We want a spraying drone for small farms and spraying contractors, sold through farm dealers, about 1,000 a year. They have wet paddies, terraces and odd corners where a tractor can't go, and they're still walking them with a knapsack. It has to carry 10 litres (10 kg) and stay under 25 kg at take-off, because that's where the licence class changes. Full thrust should be at least 1.8 times that weight, for gusts. One charge must empty a full tank and leave two minutes for flying out and back, with about 15% left. Spray at least 1.4 L/min, and cover at least 3 m per pass from 1.5 m up.

It travels in a pickup, in a space 1 m square and 600 mm high, and one person sets it up by hand with no tools and no loose bits. The tank has to come out and go back in with one gloved hand, and spills mustn't reach the electrics. It lands in stubble, so keep 120 mm clear under the middle, and expect the odd landing at twice its weight on one side. People stand at the field edge, so if a motor quits it should still come down under control. Owners will want to hose it off at the end of the day.

We're a plastics and light-metal shop with a small assembly bench. We can't lay up or cure composites here, only cut bought stock to length, and the assemblers work with hand tools, so keep the joints simple and reachable.

## Design

**What the brief turns into**

I size everything at the 25 kg limit: 245 N of weight. Full thrust must exceed 1.8 × 245 = 441 N. A heavy landing puts 2 × 245 = 490 N on one skid, or 245 N on each of its two legs. The planned mass is 13.5 kg with batteries and an empty tank, so 23.5 kg at take-off.

**Decisions**

1. **Six rotors.** A four-rotor craft tips over when one motor stops. With six, the opposite motor can be idled and four still give 4 × 82 = 328 N against 245 N. Eight would add two more arms and folds. The motors stand 650 mm from the centre and from each neighbour. A 560 mm (22 inch) propeller leaves 90 mm between tips.

2. **Direct drive.** Hover at 23.5 kg asks 38.4 N per rotor. I estimate 39 N at 4,150 rpm and 82 N at 6,000 rpm, for 1.0 and 2.1 N m. The bought 52 × 14 mm stator is rated at exactly those torques, so hover uses all of its continuous rating. Total thrust is 6 × 82 = 492 N. Two 686 bearings carry each shaft.

3. **Tank through the middle of the frame.** From sump to handle the tank is 329 mm tall, with its sump 211 mm above ground. Slung wholly below the frame at that clearance, it would put the rotors' tops at about 615 mm, which is over the limit. Dropped through the frame, the handle is the highest point at 540 mm. The tank lifts straight out, and the batteries flank it below the floor.

4. **A wall between liquid and electrics.** The frame is one nylon moulding with a 3 mm floor and a well round the tank. The well's wall rises through the deck, and the canopy's funnel presses a gasket on its edge, so a spill at the filler runs down outside the bay. Twelve 4 mm drains empty the floor.

5. **Floor and deck as a box.** Full thrust at the middle of an arm's root is 82 N × 0.43 m = 35 N m. Floor and deck lie about 35 mm apart between their mid-planes, so each takes about 1 kN. The deck is 2.5 mm aluminium with clinched M4 nuts. Four screws and four 8 mm spigots tie each root clamp to its saddle.

6. **Arms of bought carbon tube, 25 × 22 mm.** Bending at the clamp's edge is 82 N × 405 mm = 33 N m. Over a section modulus of 614 mm³ that is 54 MPa.

7. **The fold 320 mm out, not at the body.** A hinge at the root clamp's end, 245 mm out, raises bending in the joint from 27 to 33 N m. It also leaves the inner blade tips about 210 mm from the centre, against a canopy of 208 mm radius. At 320 mm the arms fold level through 112 degrees, and everything lies inside an 870 mm circle.

8. **A cam clamp with a pin behind it.** A lock pin alone has 0.4 mm of play, which becomes about 3 mm at the rotor. So an eye bolt under the joint draws the knuckles' faces together. Thrust asks 27 N m / 37 mm = 730 N of it, and its disc springs give 1,400 N. The lever shuts past centre. The sprung 7 mm pin is the second lock. Disc springs on the pivot hold a folded arm where it is put.

9. **Folding blades in glass-filled nylon.** The root is 6.5 mm thick round a 10 mm bush. I estimate 1,940 N of pull at 6,000 rpm. Over (25 − 10.2) × 6.5 = 96 mm² that is 20 MPa on average, and more at the hole's edge. Friction washers hold the blades at rest.

10. **Splayed legs with two braces.** The skids are 520 mm apart. Without any help from the brace, a heavy landing bends a leg at its socket by 245 N × 94 mm = 23 N m. Over 250 mm³ that is 92 MPa in 6061-T6 tube. A keel between the braces carries a floating probe, which the tank's self-closing coupling finds from 9 mm off.

11. **Four nozzles**, under the side and rear motors. Four tips at 0.4 L/min give 1.6 L/min, and a 5 L/min pump with a 3.5 bar bypass feeds them.

**Power, leads and hoses**

- Two 6S 11 Ah packs in series give 44.4 V. Hover shaft power is 6 × 1.0 N m × 435 rad/s = 2.6 kW, so about 70 A after losses. Pulling either pack opens the circuit.
- A board on each side of the tank feeds three arms, each behind a 50 A fuse.
- Each arm's lead runs inside its tube. Folding draws out 34 mm, and a spring-loaded stop pulls it back. A cable tie behind the inner bung keeps that pull off the plug.
- Hoses run outside the frame and arms, away from live parts.

**How the pieces are made**

- Injection moulded: frame, side boards, root clamps, canopy, skirt, belly, cradles, tees, blades and cap. They need draft and near-even walls; the cap's deep thread and the groove for its cord are cut afterwards.
- Rotationally moulded in HDPE: the tank, with its handle and two cross tunnels that tie the long sides together.
- Forged and milled in 6061-T6: both knuckles.
- Pressure die-cast in A380: motor seats, their covers and leg sockets.
- Laser-cut sheet: deck, keel, pump bracket and hub plates.
- Turned: posts, bushes, lock pins and knobs. Sawn and drilled: legs, braces and skids.
- Die-cut foam: gasket, seals and pads. The skid sleeves are sawn from foam tube.
- Coiled: lock and lead springs. Etched, soldered and coated: the two distribution boards, with sockets and terminals masked.
- Bought: motors, controllers, packs, avionics, pump, nozzles, carbon tube, cam levers and disc springs.

**Assembly and service**

1. Fit floor sockets, leg sockets, posts, lights, front and rear side boards, belly and cradles.
2. Hang the pump bracket, then legs, braces, skids and keel.
3. Fit the distribution boards and their supply lugs.
4. Lay in the stub tubes, then close root clamps and deck.
5. Build each arm on the bench, slide it onto its stub, clamp it and plug it in through the open sides.
6. Close the other side boards; fit skirt, avionics and canopy.
7. Add tank, cap cord, packs and, last, with both packs drawn again, the propellers. Pair the blades by weight and balance each rotor.

An arm comes off with two screws at its stub, its plug, its throttle lead and any hose, once the canopy and a side board are off.

**Check against the brief**

- 10 litres: about 10.2 litres below the neck by estimate; to be tested. Filled that far, the craft would weigh 25.1 kg, so the tank needs a 10-litre mark, which the model doesn't have yet.
- Under 25 kg: 23.5 kg as planned. I estimate the pieces with cables, and 0.25 kg for sealing, at nearer 14.9 kg empty, which makes 24.9 kg. To be tested on the scales, sealing included; at that mass hover slightly exceeds the motors' continuous rating. Their 6 × 39 N carry 23.9 kg, so the excess ends (24.9 − 23.9) / 1.6 = 0.6 min into spraying; the motors' heat is to be measured with a full tank. If it is too high, they need a larger stator, and its weight must be saved elsewhere.
- Thrust: 492 / 245 = 2.0 by estimate; to be tested on a thrust stand.
- Charge: 10 L / 1.6 L/min = 6.25 min at a mean of 55 A, as 24.9 kg falls to 14.9 kg, plus 2 min at 76 A, takes 8.3 of 11 Ah and leaves 25%. To be tested.
- Spray rate: met, 1.6 L/min against 1.4 at the tips' rating of 3 bar, which lies below the bypass's 3.5.
- Swath: the outer tips are 1.3 m apart with 110-degree fans, but downwash shifts the spray; to be tested.
- Folded space: met, 870 mm across in 1 m and 540 mm high in 600.
- Set-up by hand without loose parts: met, since levers, pins and blades all stay attached. The filler cap comes right off for filling, so a cord ties it to the handle. Fixed to the cap's rim, the cord would wind up by 61 mm × π, or about 190 mm, at each turn. It lies loose in a groove instead, and the cap turns in it.
- Tank with one gloved hand: not shown yet. It has a 120 × 40 mm handle opening and a latch that snaps in by itself. A plain sprung pin would need the other hand to hold it back while the tank is lifted, so this one has a rest position. Drawn 9 mm and turned a quarter, it stays out of its 6 mm grip on the tank and clears the tank's 3 mm of play. Turning the knob in a thick glove is to be tried. It must be turned back for the next tank, which is otherwise held by its weight alone; a knob left at rest stands 9 mm further out, and is on the list of checks before take-off. A list can be skipped, so this stays open: a switch must keep the motors from arming while the pin is out, and has still to be designed. The tank's V-shaped floor has no feet, so it is filled in place and laid down with the cap shut when out.
- Spills kept from the electrics: to be tested with water.
- Stubble: met, about 157 mm under the middle against 120.
- Heavy landing: the leg tubes hold, since even all 490 N on one leg gives 184 MPa against a yield of 240; skids, tees, sockets and nylon floor to be drop-tested.
- Motor failure: four rotors at 61 N each exceed the continuous rating, so only for the way down. The two left on each side turn alike, so they can't yaw without tilting; the flight controller must be set to let the heading go and hold the craft level, which is to be tested.
- Hosing off: missed. The bay is closed against splashes, not against a jet. The boards are coated, but plugs, pack sockets and avionics must also be sealed to IPX5, at some cost in weight. Which sealed types fit their places is to be worked out, and the model doesn't have them. Packs of 11 Ah instead of 12 offset the weight, saving about 3.0 kg / 12 = 0.25 kg.
- Hand tools at the bench: met only if deck, pump bracket, boards and tank arrive from the shop with their clinch nuts, terminals and outlet fitted, as these need a press and a spin welder.
- Blade flutter is estimated to start at 7,400 rpm when warm and wet, against 6,000 at most; to be spin-tested. Full packs could drive the motors faster, up to 170 × 50.4 V = 8,570 rpm without load, so the speed controllers are capped at 6,000.

design.py (build123d, millimetres) builds the pieces and their assembly, and ends with product, the parts list, where each made piece names the folder of its shop programs. Its other words: bodies: what moves as one, the first standing still; joins: how the copies of a body hold; joints: a tree, each at 0 in the pose drawn; after: joints that move first; holds_by: the pair that keeps a setting, or hand, or load; stops: copies that meet at the end of a range; couples: gears, screws, belts and cables; springs: their two ends; cables: drawn only; order: each copy with the way it comes from, and how far; show: about six seconds of the product at work; comes_out: pulls right out; in_place: wound, tied or threaded where it sits; carries: the load of its use; yearly: how many are made in a year; spec: the ratings, loads, sizes and flows of such a product; drives: what moves each axis; tools: tool points with their payload; balances: it walks, flies, swims or balances. Part 1 of 4:

FILE: design.py
"""Six-rotor 10-litre spraying drone: plug-in tank, two battery bays, arms that fold round the body."""

from functools import cache
from math import asin, cos, degrees, radians, sin, tan

from build123d import *


# Heights of the body's pieces count from the plane of the arm axes; x is to the right, y aft.
ARM_Z = 392  # arm axes above the ground
MOTOR_R = 650
FOLD_R = 320  # joint face of the knuckles
ARMS = [60 * k for k in range(6)]  # anticlockwise from the right arm
SIDES = [30 + a for a in ARMS]  # the flats between the arms
SPRAY_ARMS = [0, 1, 2, 3]  # the side and rear arms carry nozzles
PROP_ANGLES = [98, 104, 76, 86, 100, 76]  # each propeller to its arm
DRAFT, FORGE_DRAFT = 0.7, 3
M3_CLEAR, M4_CLEAR = 3.4, 4.5
PILOT_29 = 2.3  # for thread-forming screws 2.9

# Centre frame
FLOOR_Z, FLOOR_T = -20, 3
FLOOR_TOP = FLOOR_Z + FLOOR_T
DECK_Z, DECK_T = 15.5, 2.5
DECK_TOP = DECK_Z + DECK_T
FLAT_R, FLOOR_FLAT_R = 186, 188  # across to the side boards, and to the floor's edge
ROOT_R0, ROOT_R1, ROOT_W, ROOT_CORNER = 200, 245, 50, 6  # saddles that clamp the stub tubes
ROOT_RIB, ROOT_LIP, ROOT_GAP = 4, 1.5, 0.5
CORE_D, CORE_H, CORE_AT = 3, 5, 12.5  # they core the inner rib and the peg's foot from below
ROOT_SCREWS = [(r, s * (ROOT_W / 2 - ROOT_CORNER)) for r in (ROOT_R0 + ROOT_CORNER, ROOT_R1 - ROOT_CORNER) for s in (1, -1)]
SPIGOT_D, SPIGOT_H, SPIGOT_PLAY = 8, 3, 0.1  # round each root screw; they take the arm's shear from saddle to clamp
SPIGOT_TOP = SPIGOT_H + ROOT_GAP / 2
ROOT_SCREW_L, ROOT_HOLE, CLINCH_HOLE = 40, 5.1, 5.4  # from below, into M4 clinch nuts in the deck
WELL_PLAY, WELL_WALL, DECK_PLAY = (2, 3), 3, 0.3  # play across and along; the wall rises through the deck
STAYS, STAY_D, STAY_PILOT = [(x, y) for x in (87.5, -87.5) for y in (61, -61)], 7.5, 14  # they tie the deck to the floor beside the well
DRAINS, FLOOR_DRAIN_D = [(s * x, t * y) for x, y in ((168, 30), (169, 67), (88, 150)) for s in (1, -1) for t in (1, -1)], 4  # between the ribs, and clear of the packs
RIB_T, RIB_H = 2.2, 6
TAIL_W, TAIL_Y = 100, 204  # shelf for the pump bracket
BOARD_L, BOARD_T, BOARD_BOSS_D, BOARD_DRAFT = 154, 2.5, 6.2, 0.6  # side boards
BOARD_H, STRIP_W, STRIP_T = DECK_Z - FLOOR_TOP, 5, 5  # a foam strip seals each end against the arm's clamp
BOARD_SCREWS = [(178.5, -62), (178.5, 62)]
POST_D, POST_Y, POST_DX = 8, 75, 21
BATTERY_WIRE, LINK_WIRE, PUMP_WIRE, LAMP_WIRE, DATA_WIRE, ARM_LEAD = 6.5, 5, 3.5, 2.4, 2.5, 7  # over the insulation; 8 and 10 AWG first
BATTERY_HOLES, DATA_HOLES = [(118, 120), (-118, 120)], [(135, 116), (-135, 116)]
BATTERY_HOLE_D, DATA_HOLE_D, LAMP_SLOT = 12, 10, (13.5, 7.5, 1.5)  # each passes its lead's lug or plug
# IEC 61076-2 sockets in the floor: plug thread, panel thread, flange, nut, front, tail, and the plug's diameter and length
M12, M8 = (12, 16, 20, 19, 10, 13, 15, 36), (8, 10, 13, 12, 8, 10, 10, 28)
PUMP_SOCKET_AT, METER_SOCKET_AT, PANEL_PLAY, PANEL_NUT_H, MATE_L = (-106, 142), (106, 142), 0.2, 3, 6.5
HATCH_X, HATCH_SIZE, DRIVER_HOLE = 124, (54, 44), 7  # deck openings over the boards and their screws; a board leaves past a side board

# Tank; its length follows from 10 litres
TANK_UPPER, TANK_LOWER = (150, 330, 40), (132, 320, 32)  # width, length, corner radius
WELL, THROAT = ((w + 2 * WELL_PLAY[0], l + 2 * WELL_PLAY[1], r + WELL_PLAY[0]) for w, l, r in (TANK_UPPER, TANK_LOWER))
TANK_WALL, TANK_EDGE = 3, 6
FLUTE_Y, FLUTE_R, FLUTE_DEPTH, FLUTE_BLEND = (100,), 20, 7, 12  # a flute in each side passes the frame's lug one way round only
FLUTES = [(s * (TANK_LOWER[0] / 2 + FLUTE_R - FLUTE_DEPTH), y) for s in (1, -1) for y in FLUTE_Y]
TIE_Y, TIE_Z, TIE_D, TIE_WAIST, TIE_BLEND = (-62, 52), -52, 30, 20, 6  # two tunnels tie the long sides together, and break the slosh
TANK_TOP, TANK_STEP, TANK_RAMP = 105, 89, (96, 122)  # filler and handle stand on a lower step, which leaves room for a gloved hand
TANK_SUMP, TANK_FALL = -181, (9, 7, 3)  # lowest point; degrees of fall from the sides, the nose and the tail
NECK_Y, NECK_D, NECK_TOP, NECK_MOUTH = -122, 45, 114, 38
NECK_PITCH, THREAD_TURNS, THREAD_Z, THREAD_H, THREAD_TIP, THREAD_FLANK, THREAD_PLAY = 6, 2, 98, 2.2, 1.8, 20, 0.6
OUTLET_D, OUTLET_Z, OUTLET_THREAD = 26, -194, 18
OUTLET_PAD_D, OUTLET_PAD_Z, OUTLET_HOLE = 34, -182, 23  # the outlet is welded to this pad
HANDLE, HANDLE_TOP, HANDLE_Y, HANDLE_LEAN, HANDLE_BEND = (25, 19), 148, (-68, 80), 4, 17  # over the full tank's centre of mass; its opening is 120 x 40
LATCH_X, LATCH_Z, LATCH_D, LATCH_TRAVEL, LATCH_THREAD = -20, -100, 6, 9, 20
LATCH_PLAY, LATCH_RAMP, LATCH_RAMP_ANGLE = 1.5, 12, 30  # the ramp pushes the pin back as the tank goes in
LATCH_LUG, LATCH_LUG_R = (2.2, 3), 4.4  # drawn and turned a quarter, the knob rests on two lugs
CAP_D, CAP_BORE, CAP_H, CAP_WALL, CAP_RIBS, VENT_D = 56, NECK_D + 2 * (THREAD_H + THREAD_PLAY), 28, 2.5, 18, 4
CAP_BEAD_D, CAP_BEAD_H = 61, 3
CAP_GROOVE_D, CAP_GROOVE_Z, CORD_D = 55, CAP_WALL - CAP_H + CAP_BEAD_H, 2  # the cord to the handle lies in this groove, above the bead
RELIEF_R, RELIEF_D, UMBRELLA_D = 4, 1.5, 12  # two holes under the vent valve's rim let gas out
CAP_RECESS, CAP_LAND = 9, 0.3  # room for the liner
SEAL_D, SEAL_BORE, SEAL_T, SEAL_SQUEEZE = 50, 36, 3, 1
CAP_Z = NECK_TOP + SEAL_T - SEAL_SQUEEZE

# Canopy: outline as (radius, height); round in plan
SHELL_T = 2.2
CANOPY_R, SEAM_Z, RIM_H = 208, 29, 4
SHOULDER = [(200, 49), (181, 57), (155, 63.5)]
DOME = [(134, 77), (104, 87), (0, 93)]
SKIRT_R0, SKIRT_R1, SKIRT_MID, SKIRT_T = 181, 198, (204.5, 22.5), 2
CANOPY_SCREW_R, CANOPY_SCREW_ANGLES, CANOPY_BOSS_Z = 193, (30, 150, 210, 330), 33
GASKET_W, GASKET_T, GASKET_FITTED, GASKET_LAND = 7, 4, 2.6, 0.4  # the funnel presses it on the well's wall, and it covers the deck's seam

# Belly and battery bays
BELLY, BELLY_Z, BELLY_T = (149, 334, 38), -86, 2
HOOD, HOOD_Z, BROW_Y, BROW_Z = (276, 216, 12), -56, -94, -62  # the hoods' front edge hangs lower, before the cradles
BAY_X, CRADLE_W, CRADLE_Y, CRADLE_H, CRADLE_T, CRADLE_DRAFT = 109.5, 70, (-93, 104), 84, 2, 0.55
EAR_L, EAR_W, EAR_T, RUNNER_H, RUNNER_X, RUNNER_T = 16, 18, 3, 3, 33.2, 1.9
BATTERY, BATTERY_Y = (61, 224, 75), -124  # cells of 58 x 183 x 72 at 320 Wh/L, and fuse, monitor and socket behind them
GRIP_W, GRIP_OUT, GRIP_BAR, GRIP_Z = 50, 28, 5, 50  # the pack's handle
STRAP_Z, STRAP_H, STRAP_T, STRAP_PULL = -127, 10, 1.5, 0.3
BUCKLE, BUCKLE_Y = (6, 24, 14), -76
DOCK_W, DOCK_H, DOCK_POLES = 26, 24, 17  # notch for the battery socket
POST_L, POST_EDGE, POST_TAP, POST_DRILL = FLOOR_Z - HOOD_Z - BELLY_T, 0.4, 10, 13
LAMP_X, LAMP_Y, LAMP_R, LAMP_L, LAMP_SCREW_DX, LAMP_BOOT_H, LAMP_EAR_T = 42, -178, 15, 20, 11.5, 5, 3

# Arms and folds
TUBE_D, TUBE_BORE, WAY_D = 25, 22, 21
SLEEVE_D, SLEEVE_BORE, INNER_L, OUTER_L, KNUCKLE_LIP = 30, 25.1, 35, 50, 2
PIVOT_Y, PIVOT_D, PIVOT_L, PIVOT_SINK, LUG_R, FOLD_ANGLE = 23, 6, 25, 4, 7, 112  # the shoulder is sunk into the lower lug
FORK, FORK_R = (-18, -5, 7, 12), 7.5  # heights and radius of the two lugs
FORK_FLOOR, EYE_FLOOR, FORK_PLAY, FORK_CUTTER, FORK_END = 15.5, 15.2, 0.3, 40, -9
SHIM_D, SHIM_T, PIVOT_BUSH_D, PIVOT_FIT = 12, 0.5, 9, 0.03
DISC_D, DISC_BORE, DISC_T, DISC_STACK = 12.5, 6.2, 0.7, 3  # four disc springs, 3.4 high when free
EYE, PIVOT_SEAT = (FORK[1] + SHIM_T, FORK[2] - FORK_PLAY), FORK[1] - PIVOT_SINK
PIVOT_BUSH_L = PIVOT_SEAT + PIVOT_L - DISC_STACK - EYE[1]
HEEL_R, HEEL_AT = 2.5, 8.5  # the heel meets the fork's floor when the arm is folded
CLAMP_Y, CLAMP_IN, CLAMP_D, CLAMP_H, SLIT_W = 19.5, 6, 8, 11, 1
DRAW_Y, DRAW_Z, DRAW_D = -11, -22, 5
DRAW_EAR_W, DRAW_EARS, DRAW_SPOT_D, DRAW_SLOT, DRAW_SLOT_L = 14.4, (22, 12), 17, 6, 16  # the ears' lengths, inner and outer
SWING_X, SWING_OPEN, BOLT_L, BOLT_EYE_D, DOWEL_L, DOWEL_PRESS = -9, 123, 40, 12, 16, 0.03  # the bolt swings out of the outer ear
BOLT_EYE_T, EYE_SLOT = 6, 6.3  # the eye of DIN 444 B, and its slot in the inner ear
DRAW_WASHER, DRAW_DISC, DRAW_STACK, CAM_PLATE = (15, 1), (12, 5.2, 0.6), 3.8, (14, 1.2)  # six disc springs, 4.3 high when free
SET_RING, SET_THREAD, SET_GAP = (15, 2.4), (10, 0.5, 2.3), 0.4  # the thrust plate's setting ring, its fine thread and length, and its travel each way
CAM_R, CAM_THROW, CAM_PAST, CAM_OPEN, CAM_W, CAM_NUT_D, LEVER_L = 7.5, 1.5, 10, 120, 12, 8, 52  # shut, the cam stands 10 degrees past centre
CAM_REACH, CAM_LIFT = CAM_R + CAM_THROW * cos(radians(CAM_PAST)), CAM_THROW * (cos(radians(CAM_PAST)) - cos(radians(CAM_OPEN - CAM_PAST)))
DRAW_FOOT = DRAW_Z - DRAW_EAR_W / 2
LOCK_X, LOCK_D, LOCK_HOLE, LOCK_TRAVEL, LOCK_BOSS_D = 12, 7, 7.4, 6, 14  # the sprung pin is the second lock
LOCK_PAD_Y, TONGUE_Y, LOCK_FLOOR_Y, LOCK_END_Y, LOCK_TIP_Y = -18.2, -18.8, -38.5, -41.5, -13.3
LOCK_RAMP, LOCK_RAMP_Z = ((0, -14), (6, LOCK_PAD_Y)), -4.5
LOCK_NOSE_L, LOCK_STEP_D, LOCK_STEM_D, LOCK_STEM_HOLE, LOCK_THREAD_L, LOCK_RELIEF = 13.5, 5, 4, 4.2, 7, 1.3
KNOB_D, KNOB_H, BUSH_EDGE = 13, 10, 0.3
STOCK, END_STOCK, DIE_STOCK = 1, 2.5, 0.6  # on the machined faces of forgings, on their drafted ends, and on die castings
KEY_D, ROOT_KEY_D, KEY_H, LIMIT_X, ROOT_KEY_R, SEAT_KEY_X = 3, 5, 1.4, 16, 223.25, -52  # pegs and limit screws that clock the tubes
LIMIT_PAD_D, LIMIT_TOP = 7.6, 16
BUNG_L, LEAD_OFFSET = 16, 5.5  # a bung seals stub and arm tube, and grips the lead
RETURN_D, RETURN_WIRE, RETURN_FITTED, BUSH_FLANGE = 21, 1.3, 55, 1.5  # a spring on a stop draws the lead back as the arm opens
BUNG_R = (FOLD_R - KNUCKLE_LIP - BUSH_FLANGE - BUNG_L, 603)  # the stub's bung is seated on the fold bush
LEAD_TIE, LEAD_TIE_HEAD = (3.6, 1.2), (6.4, 4.6, 6.2)  # a cable tie behind that bung takes the spring's pull off the plug
STOP_X, STOP_L, LEAD_DRAW = KNUCKLE_LIP + BUSH_FLANGE + RETURN_FITTED, 14, radians(PIVOT_Y - LEAD_OFFSET)  # lead drawn out by a degree of folding
HOSE_D, HOSE_CLIP_W, HOSE_CLIP_T = 6, 8, 1.5  # the hoses run outside, behind the arms
STAND_OFF, STAND_OFF_R = (28, -65), 258  # the hose's distance and bearing from the tube's axis, and where it is clipped
HOSE_CLIP, HOSE_CLIP_R = (17.5, -30), (440, 520)
P_CLIP_T, P_CLIP_REACH, HOSE_DIP_Z = 1.2, 9, -35  # the hose dips under the cam lever

# Motor seat, about the motor's axis
POD_D, POD_H, POD_T, POD_EDGE = 59, 15, 2, 3
SEAT_L, SEAT_SLEEVE_D, SEAT_STOP, SEAT_GAP = 73, 29.4, -31, 0.5
SEAT_SCREWS = [(x, y) for x in (-62, -42) for y in (17.5, -17.5)]
SEAT_EAR_D, SEAT_EAR_H, COVER_EAR_H = 8.5, 7.5, 12
NOSE_X, NOSE_W, SEAT_NOSE_H, COVER_NOSE_H = 40, 22, 6, 12
POD_SCREWS, POD_BOSS_D = [(0, 21), (0, -21)], 7.5
PHASE_X, PHASE_SLOT, PHASE_BORE, PHASE_WIRE = 18, (22, 10), (10, 5), 2.4  # the slot passes the plug of the motor's three leads
PHASE_PLUG, PHASE_MOUTH = (10, 15, 6.5), (5, -7.5)  # it is pushed home in sight, before the cover closes
DRAIN_X, DRAIN_D = 23.5, 2
ESC, ESC_X = (40, 28, 12), 2.5
PEG_D, PEG_H, PEG_PLAY = 3, 2.5, 0.2  # six pegs in the cover place the controller
PEG_X, PEG_Y = ((size + PEG_D) / 2 + PEG_PLAY for size in ESC[:2])
PEGS = [(ESC_X + s * x, y) for x, y in ((10, PEG_Y), (10, -PEG_Y), (PEG_X, 5)) for s in (1, -1)]

# Motor and 22 inch folding propeller
MOTOR_D, MOTOR_H, MOTOR_PCD, STATOR_D, STACK = 58, 26, 25, 52, (5, 19)
BEARING_686, BEARING_Z = (6, 13, 5), (2, 14)
BELL_TOP = MOTOR_H - STACK[1] - 1
BLADE_PIVOT, BLADE_T, BLADE_ROOT_R, BLADE_FLARE, HUB_POST_D = 18, 6.5, 12.5, 15, 9.8
BUSH_D, WASHER_D, WASHER_T, HUB_T, HUB_W = 10, 20, 0.5, 3, 20
BLADE_SHIM_T, BLADE_DISC_T, BLADE_DISC_H = 0.3, 0.5, 0.8  # the disc spring is 1.15 high when free
BLADE_ROWS = [(30, 34, 3, 5.4, 0, 0.4), (55, 44, 12, 5, -1, 1.8), (90, 50, 12.5, 4.5, -2, 2), (140, 47, 10.5, 3.6, -2, 1.9), (190, 39, 8.5, 2.6, -1, 1.6),
              (232, 29, 7, 1.8, 0, 1.2), (252, 20, 6.5, 1.4, -1, 0.8), (262, 9, 6, 1.2, -3, 0.4)]  # station, chord, pitch angle, thickness, sweep, camber
AEROFOIL = [(0, 0), (0.12, 0.68), (0.36, 1), (0.7, 0.66), (1, 0)]  # share of the chord; of thickness and camber
BLADE_START, BLADE_LAND = 14, 0.9

# Landing gear
LEAN, LEG_Y, SKID_X, SKID_Z = 17, 70, 260, 17
LEG_D, LEG_WALL, BRACE_D, BRACE_WALL, BRACE_Z, SKID_L = 18, 1.2, 16, 2, 188, 440
FOOT_L, FOOT_GRIP, TUBE_PLAY = 125, 0.6, 0.1
SOCKET_D, SOCKET_L, SOCKET_STOP, SOCKET_BOLT = 24, 50, 6, 36
FLANGE, FLANGE_T, FLANGE_SCREW_Y = (25.2, 52, 9), 6, 20
TEE_L, TEE_WALL, TEE_GAP, TEE_PAD_D, TEE_PAD_H = 40, 2.7, 0.4, 9, 12
BRACE_TEE, SKID_TEE = (45, 15, 32), (45, 12, 30)  # along the branch: its end, the tube's end, the bolt
LEG_SPAN = (ARM_Z + FLOOR_Z - SKID_Z) / cos(radians(LEAN))  # skid axis to frame
BRACE_UP = (BRACE_Z - SKID_Z) / cos(radians(LEAN))
LEG_TOP_X = SKID_X - LEG_SPAN * sin(radians(LEAN))
BRACE_HALF = SKID_X - BRACE_UP * sin(radians(LEAN))
LEG_SCREWS = [(s * LEG_TOP_X, t * LEG_Y + u * FLANGE_SCREW_Y) for s in (1, -1) for t in (1, -1) for u in (1, -1)]

# Spray system
KEEL_T, BRACKET_T, BRACKET_BEND = 4, 3, 4
KEEL_TOP, KEEL_W, KEEL_Y, KEEL_EYE_D = BRACE_Z - BRACE_D / 2 - ARM_Z, 16, (-78, 138), 45
COUPLING_D, COUPLING_SCREW_Y, SUCTION_Z = 20, 23, -227
PROBE_D, PROBE_REACH, POST_TOP, KEEL_HOLE = 10, 10, -206, 26  # the probe rises past the outlet's end, and lifts the tank's valve
MOUTH_D, MOUTH_H, STRAINER_D, STRAINER_H = 26, 9, 15, 50  # the valve's mouth finds a probe that is 9 mm off
METER_Y, METER_SCREW_DY = 120, 10
BRACKET_Y, BRACKET_Z, BRACKET_CORNER, BRACKET_SCREWS = 180, -178, 6, [(-32, 196), (32, 196)]
BRACKET_BACK = BRACKET_Y + BRACKET_T
PORT_X, PUMP_Y, PUMP_Z, PUMP_PORT = 18, 209, -152, 38
PUMP_SCREWS = [(x, PUMP_Z + z) for x in (-36, 36) for z in (-16, 16)]
MANIFOLD_Y, MANIFOLD_Z, MANIFOLD_PORT = 198, (-46, -60), 30
MANIFOLD_SCREWS = [(-10, -53), (10, -53)]
NOZZLE_TEE_Z, NOZZLE_INLET_X, NOZZLE_CAP_Z, NOZZLE_FLANGE_T = -23.5, -62, -68, 2.5
NOZZLE_PORT_X, NOZZLE_THREAD = -32, 12
SIEVE_D, SIEVE_L, SIEVE_FLANGE = 5.6, 22, (8, 1)  # a strainer in each stem, behind the tip

# Distribution boards and avionics
PDB_X, PDB, PDB_Z, PDB_T, PDB_CORNER, PDB_HOLE = 124, (80, 96), -12, 2, 4, 3.2
PDB_SCREWS = [(x, y) for x, dy in ((-34, 17), (32, 28)) for y in (dy, -dy)]
XT60_AT = [(40, 0, 0), (-24, 48, 90), (-24, -48, -90)]  # mouth and heading: side arm and the two beside it
XT60, PLUG_L = (17, 15.5, 8), 14
XT60_PINS = (15.4, 3.6, 2.7)  # XT60PW: behind the mouth, to each side, hole
TERMINAL, TERMINAL_AT, TERMINAL_TAP = (10, 10, 8), [(-4, 0), (12, 0)], 7.5  # plus and minus
TERMINAL_PINS, TERMINAL_HOLE, LUG_T, LUG_L = (2.54, 2.54, 4, 4), 1.5, 1.2, 18
COVER_WALL, COVER_H = 1.5, 15
AUX_AT, FLOW_AT, SIGNAL_AT, AVIONICS_AT, DATA_AT = [(-23, 13.5), (-23, -13.5)], (-23, 0), (-14.5, -8.5), (-14.5, 13), (23, -15)
THROTTLE_AT = [(33, -15), (-36, 25.5), (-36, -25.5)]
AVIONICS = {"Flight controller": ((73, 48, 20), (128, -54)), "Power module": ((53, 34, 14), (124, 52)), "Radio": ((56, 40, 14), (-124, 54))}
SOCKET_PITCH, SOCKET_DEPTH = 14, 3
GNSS_D, GNSS_H, GNSS_FOOT, GNSS_AT, GNSS_TURN = 58, 15, (14, 14), (110, -118), 43  # a receiver on each side of the tank, far from the supply's wires
CLIP_H, CLIPS = 8, [(-90, 50), (90, 125), (-124, 90), (-128, -70), (162, 40)]
PAD, PAD_R, PAD_T = (44, 30), 3, 2

BASE = (Align.CENTER, Align.CENTER, Align.MIN)
HANG = (Align.CENTER, Align.CENTER, Align.MAX)


def polar(r, t, angle):
    """The point r out along a bearing and t to its left."""
    a = radians(angle)
    return r * cos(a) - t * sin(a), r * sin(a) + t * cos(a)


def slope(angle):
    return tan(radians(angle))


def plan(size, grow=0):
    """A rounded rectangle (width, length, radius), grown all round."""
    with BuildSketch() as outline:
        RectangleRounded(size[0] + 2 * grow, size[1] + 2 * grow, size[2] + grow)
    return outline.sketch


def at_height(sketch, z):
    return sketch.moved(Pos(0, 0, z))


def pin(d, height, draft=DRAFT, mode=Mode.ADD):
    """A drafted boss or cored hole, d across at its foot."""
    return Cone(d / 2, d / 2 - height * slope(draft), height, align=BASE, mode=mode)


def star(flat_r):
    """Outline of floor and deck: a hexagon with a lobe under each arm."""
    with BuildSketch() as outline:
        RegularPolygon(flat_r, 6, major_radius=False)
        with PolarLocations((ROOT_R0 + ROOT_R1) / 2 - 10, 6):
            RectangleRounded(ROOT_R1 - ROOT_R0 + 22, ROOT_W + 2, ROOT_CORNER + 1)
        fillet([v for v in outline.vertices() if flat_r < Vector(v).length < ROOT_R0 + 10], 4)
    return outline.sketch


ALL_ROOT_SCREWS = [polar(r, t, a) for a in ARMS for r, t in ROOT_SCREWS]
CORES = [polar(r, t, a) for a in ARMS for r, t in ((ROOT_KEY_R, 0), *[(ROOT_R0 + (ROOT_RIB + ROOT_LIP) / 2, s * CORE_AT) for s in (1, -1)])]
ALL_BOARD_SCREWS = [polar(r, t, a) for a in SIDES for r, t in BOARD_SCREWS]
POSTS = [(s * BAY_X + dx, y) for s in (1, -1) for dx in (POST_DX, -POST_DX) for y in (POST_Y, -POST_Y)]
ALL_PDB_SCREWS = [polar(PDB_X + x, y, a) for a in (0, 180) for x, y in PDB_SCREWS]
LAMP_SCREWS = [(s * LAMP_X + dx, LAMP_Y) for s in (1, -1) for dx in (LAMP_SCREW_DX, -LAMP_SCREW_DX)]
CANOPY_SCREWS = [polar(CANOPY_SCREW_R, 0, a) for a in CANOPY_SCREW_ANGLES]
MOTOR_SCREWS = [polar(MOTOR_PCD / 2, 0, a) for a in (45, 135, 225, 315)]


# ---------------------------------------------------------------- centre frame

@cache
def saddle(height):
    """Half of an arm clamp, standing on z = 0: four corner bosses, three ribs that grip the tube, and a peg that keys it."""
    middle, length = (ROOT_R0 + ROOT_R1) / 2, ROOT_R1 - ROOT_R0
    with BuildPart() as half:
        with BuildSketch():
            with Locations((middle, 0)):
                RectangleRounded(length, ROOT_W, ROOT_CORNER)
        extrude(amount=height, taper=DRAFT)
        with BuildSketch(Plane.XY.offset(height)) as pockets:
            with Locations((middle + ROOT_LIP / 2, 0)):
                Rectangle(length - 2 * ROOT_RIB - ROOT_LIP, ROOT_W - 2 * FLOOR_T)
                Rectangle(ROOT_RIB, ROOT_W, mode=Mode.SUBTRACT)
            with Locations(*ROOT_SCREWS):
                Circle(ROOT_CORNER - 0.4, mode=Mode.SUBTRACT)
            with Locations((ROOT_KEY_R, 0)):
                Circle(ROOT_KEY_D / 2 + 0.5, mode=Mode.SUBTRACT)
            fillet(pockets.vertices(), 1)
        extrude(amount=FLOOR_T - height, taper=DRAFT, mode=Mode.SUBTRACT)
        with BuildSketch(Plane.YZ.offset(ROOT_R0 + ROOT_LIP)):
            with Locations((0, height + ROOT_GAP / 2)):
                Circle(TUBE_D / 2)
        extrude(amount=length, mode=Mode.SUBTRACT)
        with Locations((ROOT_R0, 0, height + ROOT_GAP / 2)):
            Cylinder(TUBE_BORE / 2, 4 * ROOT_LIP, rotation=(0, 90, 0), mode=Mode.SUBTRACT)  # the tube stops on this lip
        with Locations((ROOT_KEY_R, 0, height + ROOT_GAP / 2 - TUBE_D / 2 - 1)):
            pin(ROOT_KEY_D, KEY_H + 1, 2)
    return half.part


@cache
def make_frame():
    well_h, saddle_h = DECK_TOP - FLOOR_TOP, -FLOOR_Z - ROOT_GAP / 2
    with BuildPart() as frame:
        with BuildSketch(Plane.XY.offset(FLOOR_Z)):
            add(star(FLOOR_FLAT_R))
            with Locations((0, TAIL_Y - 15)):
                RectangleRounded(TAIL_W, 30, 6)
        extrude(amount=FLOOR_T)
        extrude(at_height(plan(WELL, WELL_WALL), FLOOR_TOP), amount=well_h, taper=DRAFT)
        with BuildSketch(Plane.XY.offset(FLOOR_TOP)):  # ribs from the well to the leg sockets, and short ones at the side arms' saddles
            for s in (1, -1):
                with Locations(*[(s * 122, y) for y in (-61, 61)]):
                    Rectangle(108, RIB_T)
                with Locations(*[(s * 112, y) for y in (-101, 101)]):
                    Rectangle(76, RIB_T)
                with Locations(*[(s * 186, y) for y in (-12, 12)]):
                    Rectangle(32, RIB_T)
        extrude(amount=RIB_H - 2, taper=DRAFT)
        extrude(at_height(plan(WELL, GASKET_LAND), DECK_TOP), amount=-well_h, taper=DRAFT, mode=Mode.SUBTRACT)
        with BuildSketch(Plane.XY.offset(FLOOR_Z)):  # the tank's shoulder rests on this ledge, and on the two lugs that key it
            add(plan(THROAT))
            with Locations(*FLUTES):
                Circle(FLUTE_R - WELL_PLAY[1], mode=Mode.SUBTRACT)
        extrude(amount=FLOOR_T, mode=Mode.SUBTRACT)
        with Locations((0, 0, FLOOR_Z)), PolarLocations(0, 6):
            add(saddle(saddle_h))
        with Locations(*[(x, y, FLOOR_Z) for x, y in CORES]):
            pin(CORE_D, CORE_H, 1, Mode.SUBTRACT)
        with Locations(*[(x, y, FLOOR_Z + saddle_h) for x, y in ALL_ROOT_SCREWS]):
            pin(SPIGOT_D, SPIGOT_TOP + ROOT_GAP / 2)
        with Locations(*[(x, y, FLOOR_Z) for x, y in ALL_ROOT_SCREWS]):
            pin(ROOT_HOLE, SPIGOT_TOP - FLOOR_Z, mode=Mode.SUBTRACT)
        with Locations(*[(x, y, FLOOR_TOP) for x, y in STAYS]):
            pin(STAY_D, BOARD_H)
            with Locations((0, 0, -FLOOR_T)):
                pin(4, DECK_Z - STAY_PILOT - FLOOR_Z, mode=Mode.SUBTRACT)
            with Locations(Location((0, 0, BOARD_H), (180, 0, 0))):
                pin(PILOT_29 + 0.15, STAY_PILOT, BOARD_DRAFT, Mode.SUBTRACT)
        with Locations(*[(x, y, FLOOR_TOP) for x, y in ALL_PDB_SCREWS + LAMP_SCREWS]):
            pin(7, PDB_Z - FLOOR_TOP)
        with BuildSketch(Plane.XY.offset(FLOOR_Z)):
            with Locations((LAMP_X, LAMP_Y), (-LAMP_X, LAMP_Y)):
                add(plan(LAMP_SLOT))
        extrude(amount=FLOOR_T, mode=Mode.SUBTRACT)
        for d, places in ((PILOT_29, ALL_PDB_SCREWS + LAMP_SCREWS), (M3_CLEAR, ALL_BOARD_SCREWS), (M4_CLEAR, POSTS + LEG_SCREWS + BRACKET_SCREWS), (FLOOR_DRAIN_D, DRAINS),
                          (BATTERY_HOLE_D, BATTERY_HOLES), (DATA_HOLE_D, DATA_HOLES), (M12[1] + PANEL_PLAY, [PUMP_SOCKET_AT]), (M8[1] + PANEL_PLAY, [METER_SOCKET_AT])):
            with Locations(*[(x, y, FLOOR_Z) for x, y in places]):
                Cylinder(d / 2, PDB_Z - FLOOR_Z if d == PILOT_29 else FLOOR_T, align=BASE, mode=Mode.SUBTRACT)
    return frame.part


@cache
def make_root_clamp():
    """Lies ribs down on the stub tube, under the deck."""
    with BuildPart() as clamp:
        with Locations((-ROOT_R0, 0, 0)):
            add(saddle(DECK_Z - ROOT_GAP / 2))
        with Locations(*[(r - ROOT_R0, t) for r, t in ROOT_SCREWS]):
            pin(M4_CLEAR - 0.1, DECK_Z, -DRAFT, Mode.SUBTRACT)
            with Locations(Location((0, 0, DECK_Z - ROOT_GAP / 2), (180, 0, 0))):
                pin(SPIGOT_D + SPIGOT_PLAY, SPIGOT_H + 1, mode=Mode.SUBTRACT)
    return clamp.part


@cache
def make_side_board():
    """Closes the frame between two arms; its outer face is x = 0, and a flange at each end carries the foam strip."""
    bosses = [(r - FLAT_R, t) for r, t in BOARD_SCREWS]
    with BuildPart() as board:
        with BuildSketch():
            Rectangle(BOARD_T, BOARD_L, align=(Align.MAX, Align.CENTER))
            with Locations(*[(-BOARD_T, s * (BOARD_L - BOARD_T) / 2) for s in (1, -1)]):
                Rectangle(BOARD_T + STRIP_W / 2, BOARD_T, align=(Align.MIN, Align.CENTER))
            for x, y in bosses:
                with Locations((x, y)):
                    Circle(BOARD_BOSS_D / 2)
                    Rectangle(-x - 1, 2, align=(Align.MIN, Align.CENTER))
        extrude(amount=BOARD_H, taper=BOARD_DRAFT)
        with Locations(*bosses), Locations((0, 0, 0), Location((0, 0, BOARD_H), (180, 0, 0))):
            pin(PILOT_29 + 0.15, BOARD_H / 2, BOARD_DRAFT, Mode.SUBTRACT)
    return board.part


@cache
def make_board_seal():
    with BuildPart() as strip:
        Box(STRIP_W, BOARD_H, STRIP_T, align=BASE)
    return strip.part


@cache
def make_deck():
    with BuildPart() as deck:
        with BuildSketch():
            add(star(FLAT_R))
            add(plan(WELL, WELL_WALL - BOARD_H * slope(DRAFT) + DECK_PLAY), mode=Mode.SUBTRACT)
            with Locations((HATCH_X, 0), (-HATCH_X, 0)):
                RectangleRounded(*HATCH_SIZE, 8, mode=Mode.SUBTRACT)
            for d, places in ((CLINCH_HOLE, ALL_ROOT_SCREWS), (M3_CLEAR, ALL_BOARD_SCREWS + STAYS), (DRIVER_HOLE, ALL_PDB_SCREWS)):
                with Locations(*places):
                    Circle(d / 2, mode=Mode.SUBTRACT)
        extrude(amount=DECK_T)
    return deck.part


@cache
def make_post():
    """Hangs belly and battery cradle from the frame; tapped M4 at both ends."""
    with BuildPart() as post:
        Cylinder(POST_D / 2, POST_L, align=BASE)
        chamfer(post.edges().filter_by(GeomType.CIRCLE), POST_EDGE)
        with Locations((0, 0, 0), Location((0, 0, POST_L), (180, 0, 0))):
            Cylinder(2, POST_TAP, align=BASE, mode=Mode.SUBTRACT)
            Cylinder(1.65, POST_DRILL, align=BASE, mode=Mode.SUBTRACT)
    return post.part


# ---------------------------------------------------------------- canopy and belly

def dome_line():
    """The canopy's outline from below the seam to the crown: rim, shoulder and dome."""
    rim = Edge.make_line((CANOPY_R + 0.2, SEAM_Z - 10), (CANOPY_R - 0.08, SEAM_Z + RIM_H))
    shoulder = Edge.make_spline([rim @ 1, *SHOULDER], [rim % 1, Vector(-1, 0.22)])
    return rim, shoulder, Edge.make_spline([shoulder @ 1, *DOME], [Vector(-1, 0.85), Vector(-1, 0)])


@cache
def dome(inset):
    """The canopy's outer body, or the room under it."""
    rim, shoulder, top = [[e @ (k / 8) + (e % (k / 8)).rotate(Axis.Z, 90) * inset for k in range(9)] for e in dome_line()]
    crease = (shoulder[-1] + top[0]) / 2
    with BuildPart() as body:
        with BuildSketch(Plane.XZ):
            with BuildLine():
                side = Line(rim[0], shoulder[0])
                Spline(*shoulder[:-1], crease, tangents=(side % 1, (-1, 0.22)))
                Spline(crease, *top[1:], tangents=((-1, 0.85), (-1, 0)))
                Polyline(top[-1], (0, rim[0].Y), rim[0])
            make_face()
        revolve(axis=Axis.Z)
    return body.part


def collar(grow, z=DECK_TOP + GASKET_FITTED):
    """The funnel round the tank, which leads spills down past the electronics."""
    with BuildPart() as funnel:
        loft([at_height(plan(WELL, GASKET_LAND + grow + h * slope(DRAFT)), z + h) for h in (0, 100)])
    return funnel.part


@cache
def make_canopy():
    with BuildPart() as room:
        add(dome(SHELL_T))
        add(collar(SHELL_T), mode=Mode.SUBTRACT)
        with Locations(*[Location((x, y, CANOPY_BOSS_Z + 25), (180, 0, 0)) for x, y in CANOPY_SCREWS]):
            pin(6.5, 25, mode=Mode.SUBTRACT)
    with BuildPart() as canopy:
        add(dome(0))
        add(room.part, mode=Mode.SUBTRACT)
        add(collar(0), mode=Mode.SUBTRACT)
        with BuildSketch(Plane.XY.offset(SEAM_Z)):
            Circle(CANOPY_R + 5)
            Circle(CANOPY_R - 10, mode=Mode.SUBTRACT)
        extrude(amount=-20, mode=Mode.SUBTRACT)
        with Locations(*[(x, y, CANOPY_BOSS_Z) for x, y in CANOPY_SCREWS]):
            pin(PILOT_29 + 0.15, 15, 0.6, Mode.SUBTRACT)
    return canopy.part


@cache
def make_skirt():
    """The canopy's tucked-in foot; it stays on the deck, and its lip centres the canopy."""
    lip, flange = CANOPY_R - SHELL_T - 0.25, DECK_TOP + SKIRT_T
    with BuildPart() as skirt:
        with BuildSketch(Plane.XZ):
            with BuildLine():
                ThreePointArc((SKIRT_R1, DECK_TOP), SKIRT_MID, (CANOPY_R - 0.02, SEAM_Z - 1.5))
                Polyline((CANOPY_R - 0.02, SEAM_Z - 1.5), (CANOPY_R, SEAM_Z), (lip, SEAM_Z), (lip - 0.2, SEAM_Z + 3), (lip - 1.4, SEAM_Z + 3), (lip - 1.6, SEAM_Z - 3))
                ThreePointArc((lip - 1.6, SEAM_Z - 3), (SKIRT_MID[0] - 2.6, SKIRT_MID[1] + 0.2), (SKIRT_R1 - 0.6, flange))
                Polyline((SKIRT_R1 - 0.6, flange), (SKIRT_R0, flange), (SKIRT_R0, DECK_TOP), (SKIRT_R1, DECK_TOP))
            make_face()
        revolve(axis=Axis.Z)
        with Locations(*[(x, y, DECK_TOP) for x, y in CANOPY_SCREWS]):
            pin(10.6, CANOPY_BOSS_Z - DECK_TOP, 1)
            pin(7, CANOPY_BOSS_Z - DECK_TOP - SKIRT_T, 1, Mode.SUBTRACT)
            Cylinder(M3_CLEAR / 2, 20, align=BASE, mode=Mode.SUBTRACT)
        with Locations(*[(x, y, DECK_TOP) for x, y in ALL_BOARD_SCREWS]):
            Cylinder(M3_CLEAR / 2, SKIRT_T, align=BASE, mode=Mode.SUBTRACT)
    return skirt.part


@cache
def make_well_gasket():
    with BuildPart() as gasket:
        with BuildSketch():
            add(plan(WELL, GASKET_W))
            add(plan(WELL), mode=Mode.SUBTRACT)
        extrude(amount=GASKET_T)
    return gasket.part


def belly_body(inset):
    """A sleeve round the tank, crossed by the hoods of the two battery bays."""
    with BuildPart() as body:
        for size, bottom in ((BELLY, BELLY_Z), (HOOD, HOOD_Z), (HOOD, BROW_Z)):
            with BuildPart() as box:
                extrude(at_height(plan(size, -inset), FLOOR_Z), amount=bottom + inset - FLOOR_Z, taper=DRAFT)
                if bottom == BROW_Z:
                    split(bisect_by=Plane((0, BROW_Y - inset, HOOD_Z), z_dir=(0, -1, slope(DRAFT))))
                fillet(box.edges().group_by(Axis.Z)[0], BELLY_T + 0.6 - inset)
    return body.part


@cache
def make_belly():
    with BuildPart() as belly:
        add(belly_body(0))
        add(belly_body(BELLY_T), mode=Mode.SUBTRACT)
        extrude(at_height(plan(THROAT), BELLY_Z), amount=BELLY_T, mode=Mode.SUBTRACT)
        with Locations(*[(x, y, HOOD_Z) for x, y in POSTS]):
            Cylinder(M4_CLEAR / 2, BELLY_T, align=BASE, mode=Mode.SUBTRACT)
    return belly.part


def cradle_body(inset, front=0):
    """The trough under a hood, from its rim at z = 0; it runs on past the open front."""
    with BuildPart() as body:
        with BuildSketch():
            with Locations((0, CRADLE_Y[1] - inset)):
                RectangleRounded(CRADLE_W - 2 * inset, CRADLE_Y[1] - CRADLE_Y[0] + 20, 3 - inset, align=(Align.CENTER, Align.MAX))
        extrude(amount=inset - CRADLE_H, taper=CRADLE_DRAFT)
    return body.part


def cradle_windows(grow=0):
    """Openings in the floor under the four ears: they form the ears and pass the driver."""
    with BuildPart() as windows:
        for s in (1, -1):
            with BuildSketch(Plane.XY.offset(-CRADLE_H)):
                with Locations(*[(s * (CRADLE_W / 2 - CRADLE_T - 0.8 - grow), y) for y in (POST_Y, -POST_Y)]):
                    Rectangle(EAR_W + 1, EAR_L + 3, align=(Align.MAX if s > 0 else Align.MIN, Align.CENTER))
            extrude(amount=CRADLE_H - EAR_T, taper=CRADLE_DRAFT)
    return windows.part


def cradle_mouth():
    """What lies before the open front."""
    with BuildPart() as mouth:
        with BuildSketch(Plane.YZ):
            Polygon((CRADLE_Y[0], 0), (CRADLE_Y[0] - 30, 0), (CRADLE_Y[0] - 30, -100), (CRADLE_Y[0] + 100 * slope(DRAFT), -100), align=None)
        extrude(amount=CRADLE_W, both=True)
    return mouth.part


@cache
def make_cradle():
    with BuildPart() as cradle:
        add(cradle_body(0))
        add(cradle_body(CRADLE_T), mode=Mode.SUBTRACT)
        with BuildSketch(Plane.XY.offset(-CRADLE_H)):
            with Locations((RUNNER_X, 0), (-RUNNER_X, 0)):
                Rectangle(RUNNER_T, 2 * CRADLE_Y[1] - 8)
        extrude(amount=-RUNNER_H, taper=1)
        for s in (1, -1):
            for y in (POST_Y, -POST_Y):  # ears, each on a pad that thickens the wall upward
                wall, foot = CRADLE_W / 2 - 1, CRADLE_W / 2 - CRADLE_T - 0.8
                with BuildSketch(Plane.XZ.offset(-y)):
                    Polygon(*[(s * x, z) for x, z in ((wall, 0), (wall - EAR_W, 0), (wall - EAR_W, -EAR_T), (foot - (CRADLE_H - EAR_T) * slope(CRADLE_DRAFT), -EAR_T), (foot, -CRADLE_H), (wall - 0.4, -CRADLE_H))][::s], align=None)
                extrude(amount=EAR_L / 2, both=True)
        add(cradle_windows(), mode=Mode.SUBTRACT)
        with Locations(*[(x, y) for x in (POST_DX, -POST_DX) for y in (POST_Y, -POST_Y)]):
            Cylinder(M4_CLEAR / 2, EAR_T, align=HANG, mode=Mode.SUBTRACT)
        add(cradle_mouth(), mode=Mode.SUBTRACT)
        with BuildSketch():
            with Locations((0, CRADLE_Y[1])):
                Rectangle(DOCK_W, 10)
        extrude(amount=-DOCK_H, taper=1, mode=Mode.SUBTRACT)
    return cradle.part


# ---------------------------------------------------------------- tank

def thread_bead(tip_r, root_r, z, turns):
    """The filler's coarse right-hand thread, a bead that starts on +x at height z."""
    root = THREAD_TIP / 2 + abs(tip_r - root_r) * slope(THREAD_FLANK)
    with BuildPart() as bead:
        with BuildLine() as helix:
            Helix(NECK_PITCH, turns * NECK_PITCH, root_r, center=(0, 0, z))
        with BuildSketch(Plane.XZ):
            Polygon((root_r, z - root), (tip_r, z - THREAD_TIP / 2), (tip_r, z + THREAD_TIP / 2), (root_r, z + root), align=None)
        sweep(path=helix.line, is_frenet=True)
    return bead.part


def tank_tie(inset):
    """A tunnel along x, cored from both halves of the mould."""
    half, mouth, waist = TANK_LOWER[0] / 2 + 1, TIE_D / 2 + inset, TIE_WAIST / 2 + inset
    with BuildPart() as tunnel:
        with BuildSketch():
            Polygon((-half, 0), (half, 0), (half, mouth), (0, waist), (-half, mouth), align=None)
        revolve(axis=Axis.X)
    return tunnel.part


@cache
def tank_body(inset):
    """The tank's outer body, or the room in it."""
    across, nose, tail = (slope(a) for a in TANK_FALL)
    sump, shoulder, edge = TANK_SUMP + inset * (1 + across**2 + nose**2) ** 0.5, FLOOR_TOP + inset, TANK_EDGE - inset
    with BuildPart() as upper:
        with BuildSketch(Plane.YZ) as side:
            Polygon((-200, shoulder), (200, shoulder), (200, TANK_TOP - inset), (TANK_RAMP[1] + inset / 3, TANK_TOP - inset),
                    (TANK_RAMP[0] + inset / 3, TANK_STEP - inset), (-200, TANK_STEP - inset), align=None)
            for y, r in zip(TANK_RAMP, (10 + inset, 16 - inset)):
                fillet([v for v in side.vertices() if abs(v.X - y - inset / 3) < 0.01], r)
        extrude(amount=100, both=True)
        extrude(plan(TANK_UPPER, -inset), amount=200, both=True, mode=Mode.INTERSECT)
        sides = [e for f in upper.faces() if abs(f.normal_at().Z) < 0.01 for e in f.edges()]
        fillet([e for f in upper.faces() if f.normal_at().Z > 0.1 for e in f.edges() if e in sides], edge)
        fillet(upper.edges().group_by(Axis.Z)[0], 3.5 - inset)
    with BuildPart() as lower:
        with BuildSketch(Plane.XY.offset(shoulder)) as outline:
            add(plan(TANK_LOWER, -inset))
            with Locations(*FLUTES):
                Circle(FLUTE_R + inset, mode=Mode.SUBTRACT)
            fillet([v for v in outline.vertices() if any(abs(v.Y - y) < FLUTE_R + inset for y in FLUTE_Y)], FLUTE_BLEND - inset)
        extrude(amount=sump - shoulder - 1)
        for s in (1, -1):  # the floor falls to the outlet from all sides
            for along in (nose, -tail):
                split(bisect_by=Plane((0, 0, sump), z_dir=(-s * across, along, 1)))
        back = TANK_LOWER[1] / 2
        foot = (0, back - LATCH_RAMP, TANK_SUMP + abs(LATCH_X) * across + (back - LATCH_RAMP) * tail)
        split(bisect_by=Plane(foot, z_dir=(0, -1, slope(LATCH_RAMP_ANGLE))).offset(inset))
        walls = [e for f in lower.faces() if -0.7 < f.normal_at().Z < 0.01 for e in f.edges()]
        fillet([e for f in lower.faces() if f.normal_at().Z < -0.7 for e in f.edges() if e in walls], edge)
        with BuildSketch(Plane.YZ) as groove:  # the latch pin lies in this groove
            low = LATCH_Z - LATCH_D / 2 - LATCH_PLAY
            Polygon((back + 9, low - inset), (back + 9, low + 24 + 1.4 * inset), (back - 6.5 - inset, low + 9.5 + 0.45 * inset), (back - 6.5 - inset, low - inset), align=None)
            fillet(groove.vertices().group_by(Axis.X)[0], 1.5 + inset)
        extrude(amount=100, both=True, mode=Mode.SUBTRACT)
        with Locations(*[(0, y, TIE_Z) for y in TIE_Y]):
            add(tank_tie(inset), mode=Mode.SUBTRACT)
        fillet([e for f in lower.faces().filter_by(Plane.YZ) for w in f.inner_wires() for e in w.edges()], TIE_BLEND - inset)
    with BuildPart() as body:
        add([upper.part, lower.part])
        with BuildLine(Plane.YZ) as grip:
            high, low = HANDLE_TOP - HANDLE[1] / 2, TANK_STEP - 12
            FilletPolyline((HANDLE_Y[0], low), (HANDLE_Y[0] + HANDLE_LEAN, high), (HANDLE_Y[1] - HANDLE_LEAN, high), (HANDLE_Y[1], low), radius=HANDLE_BEND)
        path = Wire(grip.line.edges())
        with BuildSketch(Plane(path @ 0, x_dir=(1, 0, 0), z_dir=path % 0)):
            SlotOverall(*(size - 2 * inset for size in HANDLE))
        sweep(path=path)
        with Locations((0, NECK_Y, 0)):
            Cylinder(NECK_D / 2 - inset, NECK_TOP - inset, align=BASE)
        with Locations((0, 0, OUTLET_PAD_Z + inset)):
            Cylinder(OUTLET_PAD_D / 2 - inset, 20, align=BASE)
        for z, feet, r in ((TANK_STEP - inset, slice(1, 3), 4), (TANK_STEP - inset, slice(1), 1), (shoulder, slice(1), 1)):  # blends at the feet of handle and neck, and under the shoulder
            deck = [f for f in body.faces().filter_by(Plane.XY) if abs(f.center().Z - z) < 0.01]
            fillet([e for w in sorted((w for f in deck for w in f.inner_wires()), key=lambda w: w.center().Y)[feet] for e in w.edges()], r + inset)
        if not inset:
            with Locations((0, NECK_Y, 0)):
                add(thread_bead(NECK_D / 2 + THREAD_H, NECK_D / 2 - 0.4, THREAD_Z, THREAD_TURNS))
    return body.part


@cache
def make_tank():
    with BuildPart() as tank:
        add(tank_body(0))
        add(tank_body(TANK_WALL), mode=Mode.SUBTRACT)
        with Locations((0, NECK_Y, NECK_TOP)):
            Cylinder(NECK_MOUTH / 2, 2 * TANK_WALL, align=HANG, mode=Mode.SUBTRACT)
        with Locations((0, 0, OUTLET_PAD_Z)):
            Cylinder(OUTLET_HOLE / 2, 2 * TANK_WALL, align=BASE, mode=Mode.SUBTRACT)
    return tank.part


@cache
def cap_moulding():
    """Its roof's underside is z = 0."""
    with BuildPart() as cap:
        with BuildSketch(Plane.XY.offset(CAP_WALL - CAP_H)):
            Circle(CAP_D / 2)
            with PolarLocations(CAP_D / 2, CAP_RIBS):
                Circle(1.8)
        extrude(amount=CAP_H - 4, taper=1)
        with Locations((0, 0, CAP_WALL - CAP_H)):
            pin(CAP_D - 0.4, CAP_H, 1)
            pin(CAP_BEAD_D, CAP_BEAD_H, 8)
        fillet(cap.edges().group_by(Axis.Z)[-1], 3)
        with Locations(Rot(180, 0, 0)):
            pin(NECK_D, CAP_H, -DRAFT, Mode.SUBTRACT)
        Cylinder(VENT_D / 2, CAP_H, mode=Mode.SUBTRACT)  # for the vent valve
        with PolarLocations(RELIEF_R, 2):
            Cylinder(RELIEF_D / 2, CAP_H, mode=Mode.SUBTRACT)
    return cap.part


CAP_THREAD_Z = THREAD_Z - CAP_Z - THREAD_TIP - (THREAD_H - THREAD_PLAY) * slope(THREAD_FLANK) - 0.06  # its flank bears under the neck's

@cache
def make_cap():
    """The thread is too deep to strip off a core, so it is cut, and runs out in the liner's recess"""
    with BuildPart() as thread:
        add(thread_bead(NECK_D / 2 + THREAD_PLAY, CAP_BORE / 2 + 0.5, CAP_THREAD_Z - 2 * NECK_PITCH, 5))
        split(bisect_by=Plane.XY.offset(CAP_WALL - CAP_H))
        split(bisect_by=Plane.XY.offset(-CAP_RECESS), keep=Keep.BOTTOM)
    with BuildPart() as cap:
        add(cap_moulding())
        with Locations((0, 0, -CAP_LAND)):
            Cylinder(CAP_BORE / 2, CAP_H, align=HANG, mode=Mode.SUBTRACT)
        add(thread.part)
        with Locations((0, 0, CAP_GROOVE_Z)):  # turned after moulding, like the thread
            add(tube(CAP_BEAD_D + 2, CAP_GROOVE_D, CORD_D + 0.4), mode=Mode.SUBTRACT)
    return cap.part


@cache
def make_cap_seal():
    with BuildPart() as seal:
        Cylinder(SEAL_D / 2, SEAL_T, align=HANG)
        Cylinder(SEAL_BORE / 2, SEAL_T, align=HANG, mode=Mode.SUBTRACT)
    return seal.part


# ---------------------------------------------------------------- arms

def tube(d, bore, length):
    with BuildPart() as piece:
        Cylinder(d / 2, length, align=BASE)
        Cylinder(bore / 2, length, align=BASE, mode=Mode.SUBTRACT)
    return piece.part


STUB_START, ARM_START = ROOT_R0 + ROOT_LIP, FOLD_R + KNUCKLE_LIP


def keyed_tube(start, end, keys):
    """Carbon tube between two radii of the arm; each key hole is (radius, side, diameter), and +x is the underside."""
    with BuildPart() as piece:
        add(tube(TUBE_D, TUBE_BORE, end - start))
        for r, side, d in keys:
            with Locations(Plane((0, 0, r - start), z_dir=(side, 0, 0))):
                Cylinder(d / 2 + 0.05, TUBE_D, align=BASE, mode=Mode.SUBTRACT)
    return piece.part


@cache
def make_stub_tube():
    return keyed_tube(STUB_START, FOLD_R - KNUCKLE_LIP, [(ROOT_KEY_R, 1, ROOT_KEY_D), (ROOT_KEY_R, -1, ROOT_KEY_D), (FOLD_R - LIMIT_X, -1, KEY_D)])


@cache
def make_arm_tube():
    return keyed_tube(ARM_START, MOTOR_R + SEAT_STOP, [(FOLD_R + LIMIT_X, -1, KEY_D), (MOTOR_R + SEAT_KEY_X, -1, KEY_D)])


def drafted(sketch, low, high):
    """A forged block on that plan, drafted both ways from the parting at z = 0."""
    with BuildPart() as block:
        extrude(sketch, amount=high, taper=FORGE_DRAFT)
        extrude(sketch, amount=low, taper=FORGE_DRAFT)
    return block.part


def knuckle_sleeve(way, length):
    """Sleeve, clamp ear and the limit screw's pad as forged, from the joint face toward +x or -x."""
    with BuildSketch() as ends:
        with Locations((way * length / 2, 0)):
            Rectangle(length + 2 * (END_STOCK - 0.5), 2 * SLEEVE_D)
    with BuildSketch() as ear:
        with Locations((way * (length - CLAMP_IN), CLAMP_Y)):
            Circle(CLAMP_D / 2)
            Rectangle(CLAMP_D, 8, align=(Align.CENTER, Align.MAX))
    with BuildPart() as sleeve:
        Cylinder(SLEEVE_D / 2, 3 * length, rotation=(0, 90, 0))
        add(drafted(ends.sketch, -SLEEVE_D, SLEEVE_D), mode=Mode.INTERSECT)
        add(drafted(ear.sketch, -CLAMP_H / 2, CLAMP_H / 2))
        with Locations((way * LIMIT_X, 0)):
            pin(LIMIT_PAD_D, LIMIT_TOP, FORGE_DRAFT)
    return sleeve.part


def draw_ear(start, end):
    """The ear under a sleeve that takes the eye bolt, as forged."""
    with BuildPart() as ear:
        with BuildSketch():
            with Locations(((start + end) / 2, DRAW_Y)):
                Rectangle(end - start, DRAW_EAR_W)
        extrude(amount=DRAW_FOOT, taper=FORGE_DRAFT)
        fillet(ear.edges().group_by(Axis.Z)[0].filter_by(Axis.X), 3)
    return ear.part


def knuckle_cuts(way, length):
    """What both knuckles have machined: the tube's seat, the cable way, the joint face, a slit along half the sleeve, and the holes of two screws."""
    with BuildPart() as cuts:
        with BuildSketch():
            Polygon(*[(way * x, r) for x, r in ((0, 0), (length + 3, 0), (length + 3, 17), (length, 17), (length, SLEEVE_BORE / 2 + 0.5),
                                                (length - 0.5, SLEEVE_BORE / 2), (KNUCKLE_LIP, SLEEVE_BORE / 2), (KNUCKLE_LIP, WAY_D / 2), (0, WAY_D / 2))][::way], align=None)
        revolve(axis=Axis.X)
        with Locations((-way * 1.5, (FORK_FLOOR + TONGUE_Y) / 2, 0)):
            Box(3, FORK_FLOOR - TONGUE_Y, 2 * SLEEVE_D)
        with BuildSketch():
            with Locations((way * length, TUBE_D / 2 - 1 + FORK_CUTTER / 2)):
                SlotCenterToCenter(length, FORK_CUTTER)
        extrude(amount=SLIT_W / 2, both=True)
        with Locations((way * (length - CLAMP_IN), CLAMP_Y)):
            Cylinder(M3_CLEAR / 2, CLAMP_H, align=BASE)
            Cylinder(1.5, CLAMP_H, align=HANG)
        with Locations((way * LIMIT_X, 0)):
            Cylinder(KEY_D / 2, SLEEVE_D, align=BASE)
    return cuts.part


@cache
def inner_forging():
    with BuildSketch() as fork:
        Polygon((-20, 8), (END_STOCK, 8), (END_STOCK, PIVOT_Y), Vector(0, PIVOT_Y) + polar(FORK_R, 0, 140), (-20, 12), align=None)
        with Locations((0, PIVOT_Y)):
            Circle(FORK_R)
    with BuildSketch() as tongue:
        Polygon((-18, -10), (-4, -27), (LOCK_X, -27), (LOCK_X, TONGUE_Y + STOCK), (END_STOCK, TONGUE_Y + STOCK), (END_STOCK, -10), align=None)
    with BuildSketch() as boss_ends:
        with Locations((LOCK_X, (TONGUE_Y + STOCK + LOCK_END_Y) / 2)):
            Rectangle(2 * LOCK_BOSS_D, TONGUE_Y + STOCK - LOCK_END_Y)
    with BuildPart() as forging:
        with Locations((LOCK_X, LOCK_END_Y, 0)):
            Cylinder(LOCK_BOSS_D / 2, 60, rotation=(90, 0, 0))
        add(drafted(boss_ends.sketch, -10, 10), mode=Mode.INTERSECT)
        add([knuckle_sleeve(-1, INNER_L), drafted(fork.sketch, FORK[0], FORK[3]), drafted(tongue.sketch, -6, 6), draw_ear(-DRAW_EARS[0], END_STOCK)])
    return forging.part


@cache
def make_inner_knuckle():
    """On the stub tube: a fork for the pivot, a slotted ear for the eye bolt, and a tongue that carries the lock pin."""
    with BuildPart() as knuckle:
        add(inner_forging())
        add(knuckle_cuts(-1, INNER_L), mode=Mode.SUBTRACT)
        with Locations((LOCK_X, TONGUE_Y + 1, 0)):
            Box(2 * LOCK_X, 2, 20, mode=Mode.SUBTRACT)
        with BuildSketch(Plane.XY.offset(FORK[1])):
            with Locations((FORK_END + 15, FORK_FLOOR + FORK_CUTTER / 2)):
                SlotCenterToCenter(30, FORK_CUTTER)
        extrude(amount=FORK[2] - FORK[1], mode=Mode.SUBTRACT)
        with Locations((0, PIVOT_Y)):
            Cylinder((PIVOT_BUSH_D + PIVOT_FIT) / 2, FORK[3], align=BASE, mode=Mode.SUBTRACT)
            Cylinder((PIVOT_D + PIVOT_FIT) / 2, -PIVOT_SEAT, align=HANG, mode=Mode.SUBTRACT)
            Cylinder(2.5, -FORK[0], align=HANG, mode=Mode.SUBTRACT)
        with Locations((0, DRAW_Y, DRAW_Z)):
            Box(2 * DRAW_SLOT_L, DRAW_EAR_W, EYE_SLOT, mode=Mode.SUBTRACT)
        with Locations((SWING_X, DRAW_Y, DRAW_FOOT)):
            Cylinder((DRAW_D - DOWEL_PRESS) / 2, DOWEL_L + 1, align=BASE, mode=Mode.SUBTRACT)
        with Locations(Location((LOCK_X, LOCK_FLOOR_Y, 0), (-90, 0, 0))):
            Cylinder(LOCK_D / 2, TONGUE_Y - LOCK_FLOOR_Y + 1, align=BASE, mode=Mode.SUBTRACT)
            Cylinder(LOCK_STEM_HOLE / 2, 20, mode=Mode.SUBTRACT)
    return knuckle.part


@cache
def outer_forging():
    heel = 180 + degrees(asin((PIVOT_Y - FORK_FLOOR - HEEL_R) / HEEL_AT)) - FOLD_ANGLE
    spread = 90 - degrees(asin((LUG_R - HEEL_R) / HEEL_AT))
    on_eye = lambda angle: Vector(0, PIVOT_Y) + polar(LUG_R, 0, angle)
    on_heel = lambda angle: Vector(0, PIVOT_Y) + polar(HEEL_AT, 0, heel) + polar(HEEL_R, 0, angle)
    with BuildSketch() as wing:
        with BuildLine():
            Polyline(on_eye(270), (1, PIVOT_Y - LUG_R), (1, 8), (19, 8), (19, 14), on_heel(heel - spread))
            ThreePointArc(on_heel(heel - spread), on_heel(heel), on_heel(heel + spread))
            Line(on_heel(heel + spread), on_eye(heel + spread))
            ThreePointArc(on_eye(heel + spread), on_eye(210), on_eye(270))
        make_face()
    with BuildSketch() as pad:
        Polygon((-END_STOCK, -10), (-END_STOCK, LOCK_PAD_Y), (19, LOCK_PAD_Y), (26, -10), align=None)
    with BuildPart() as forging:
        add([knuckle_sleeve(1, OUTER_L), drafted(wing.sketch, EYE[0] - STOCK, EYE[1] + STOCK), drafted(pad.sketch, -7, 7), draw_ear(-END_STOCK, DRAW_EARS[1] + END_STOCK)])
    return forging.part
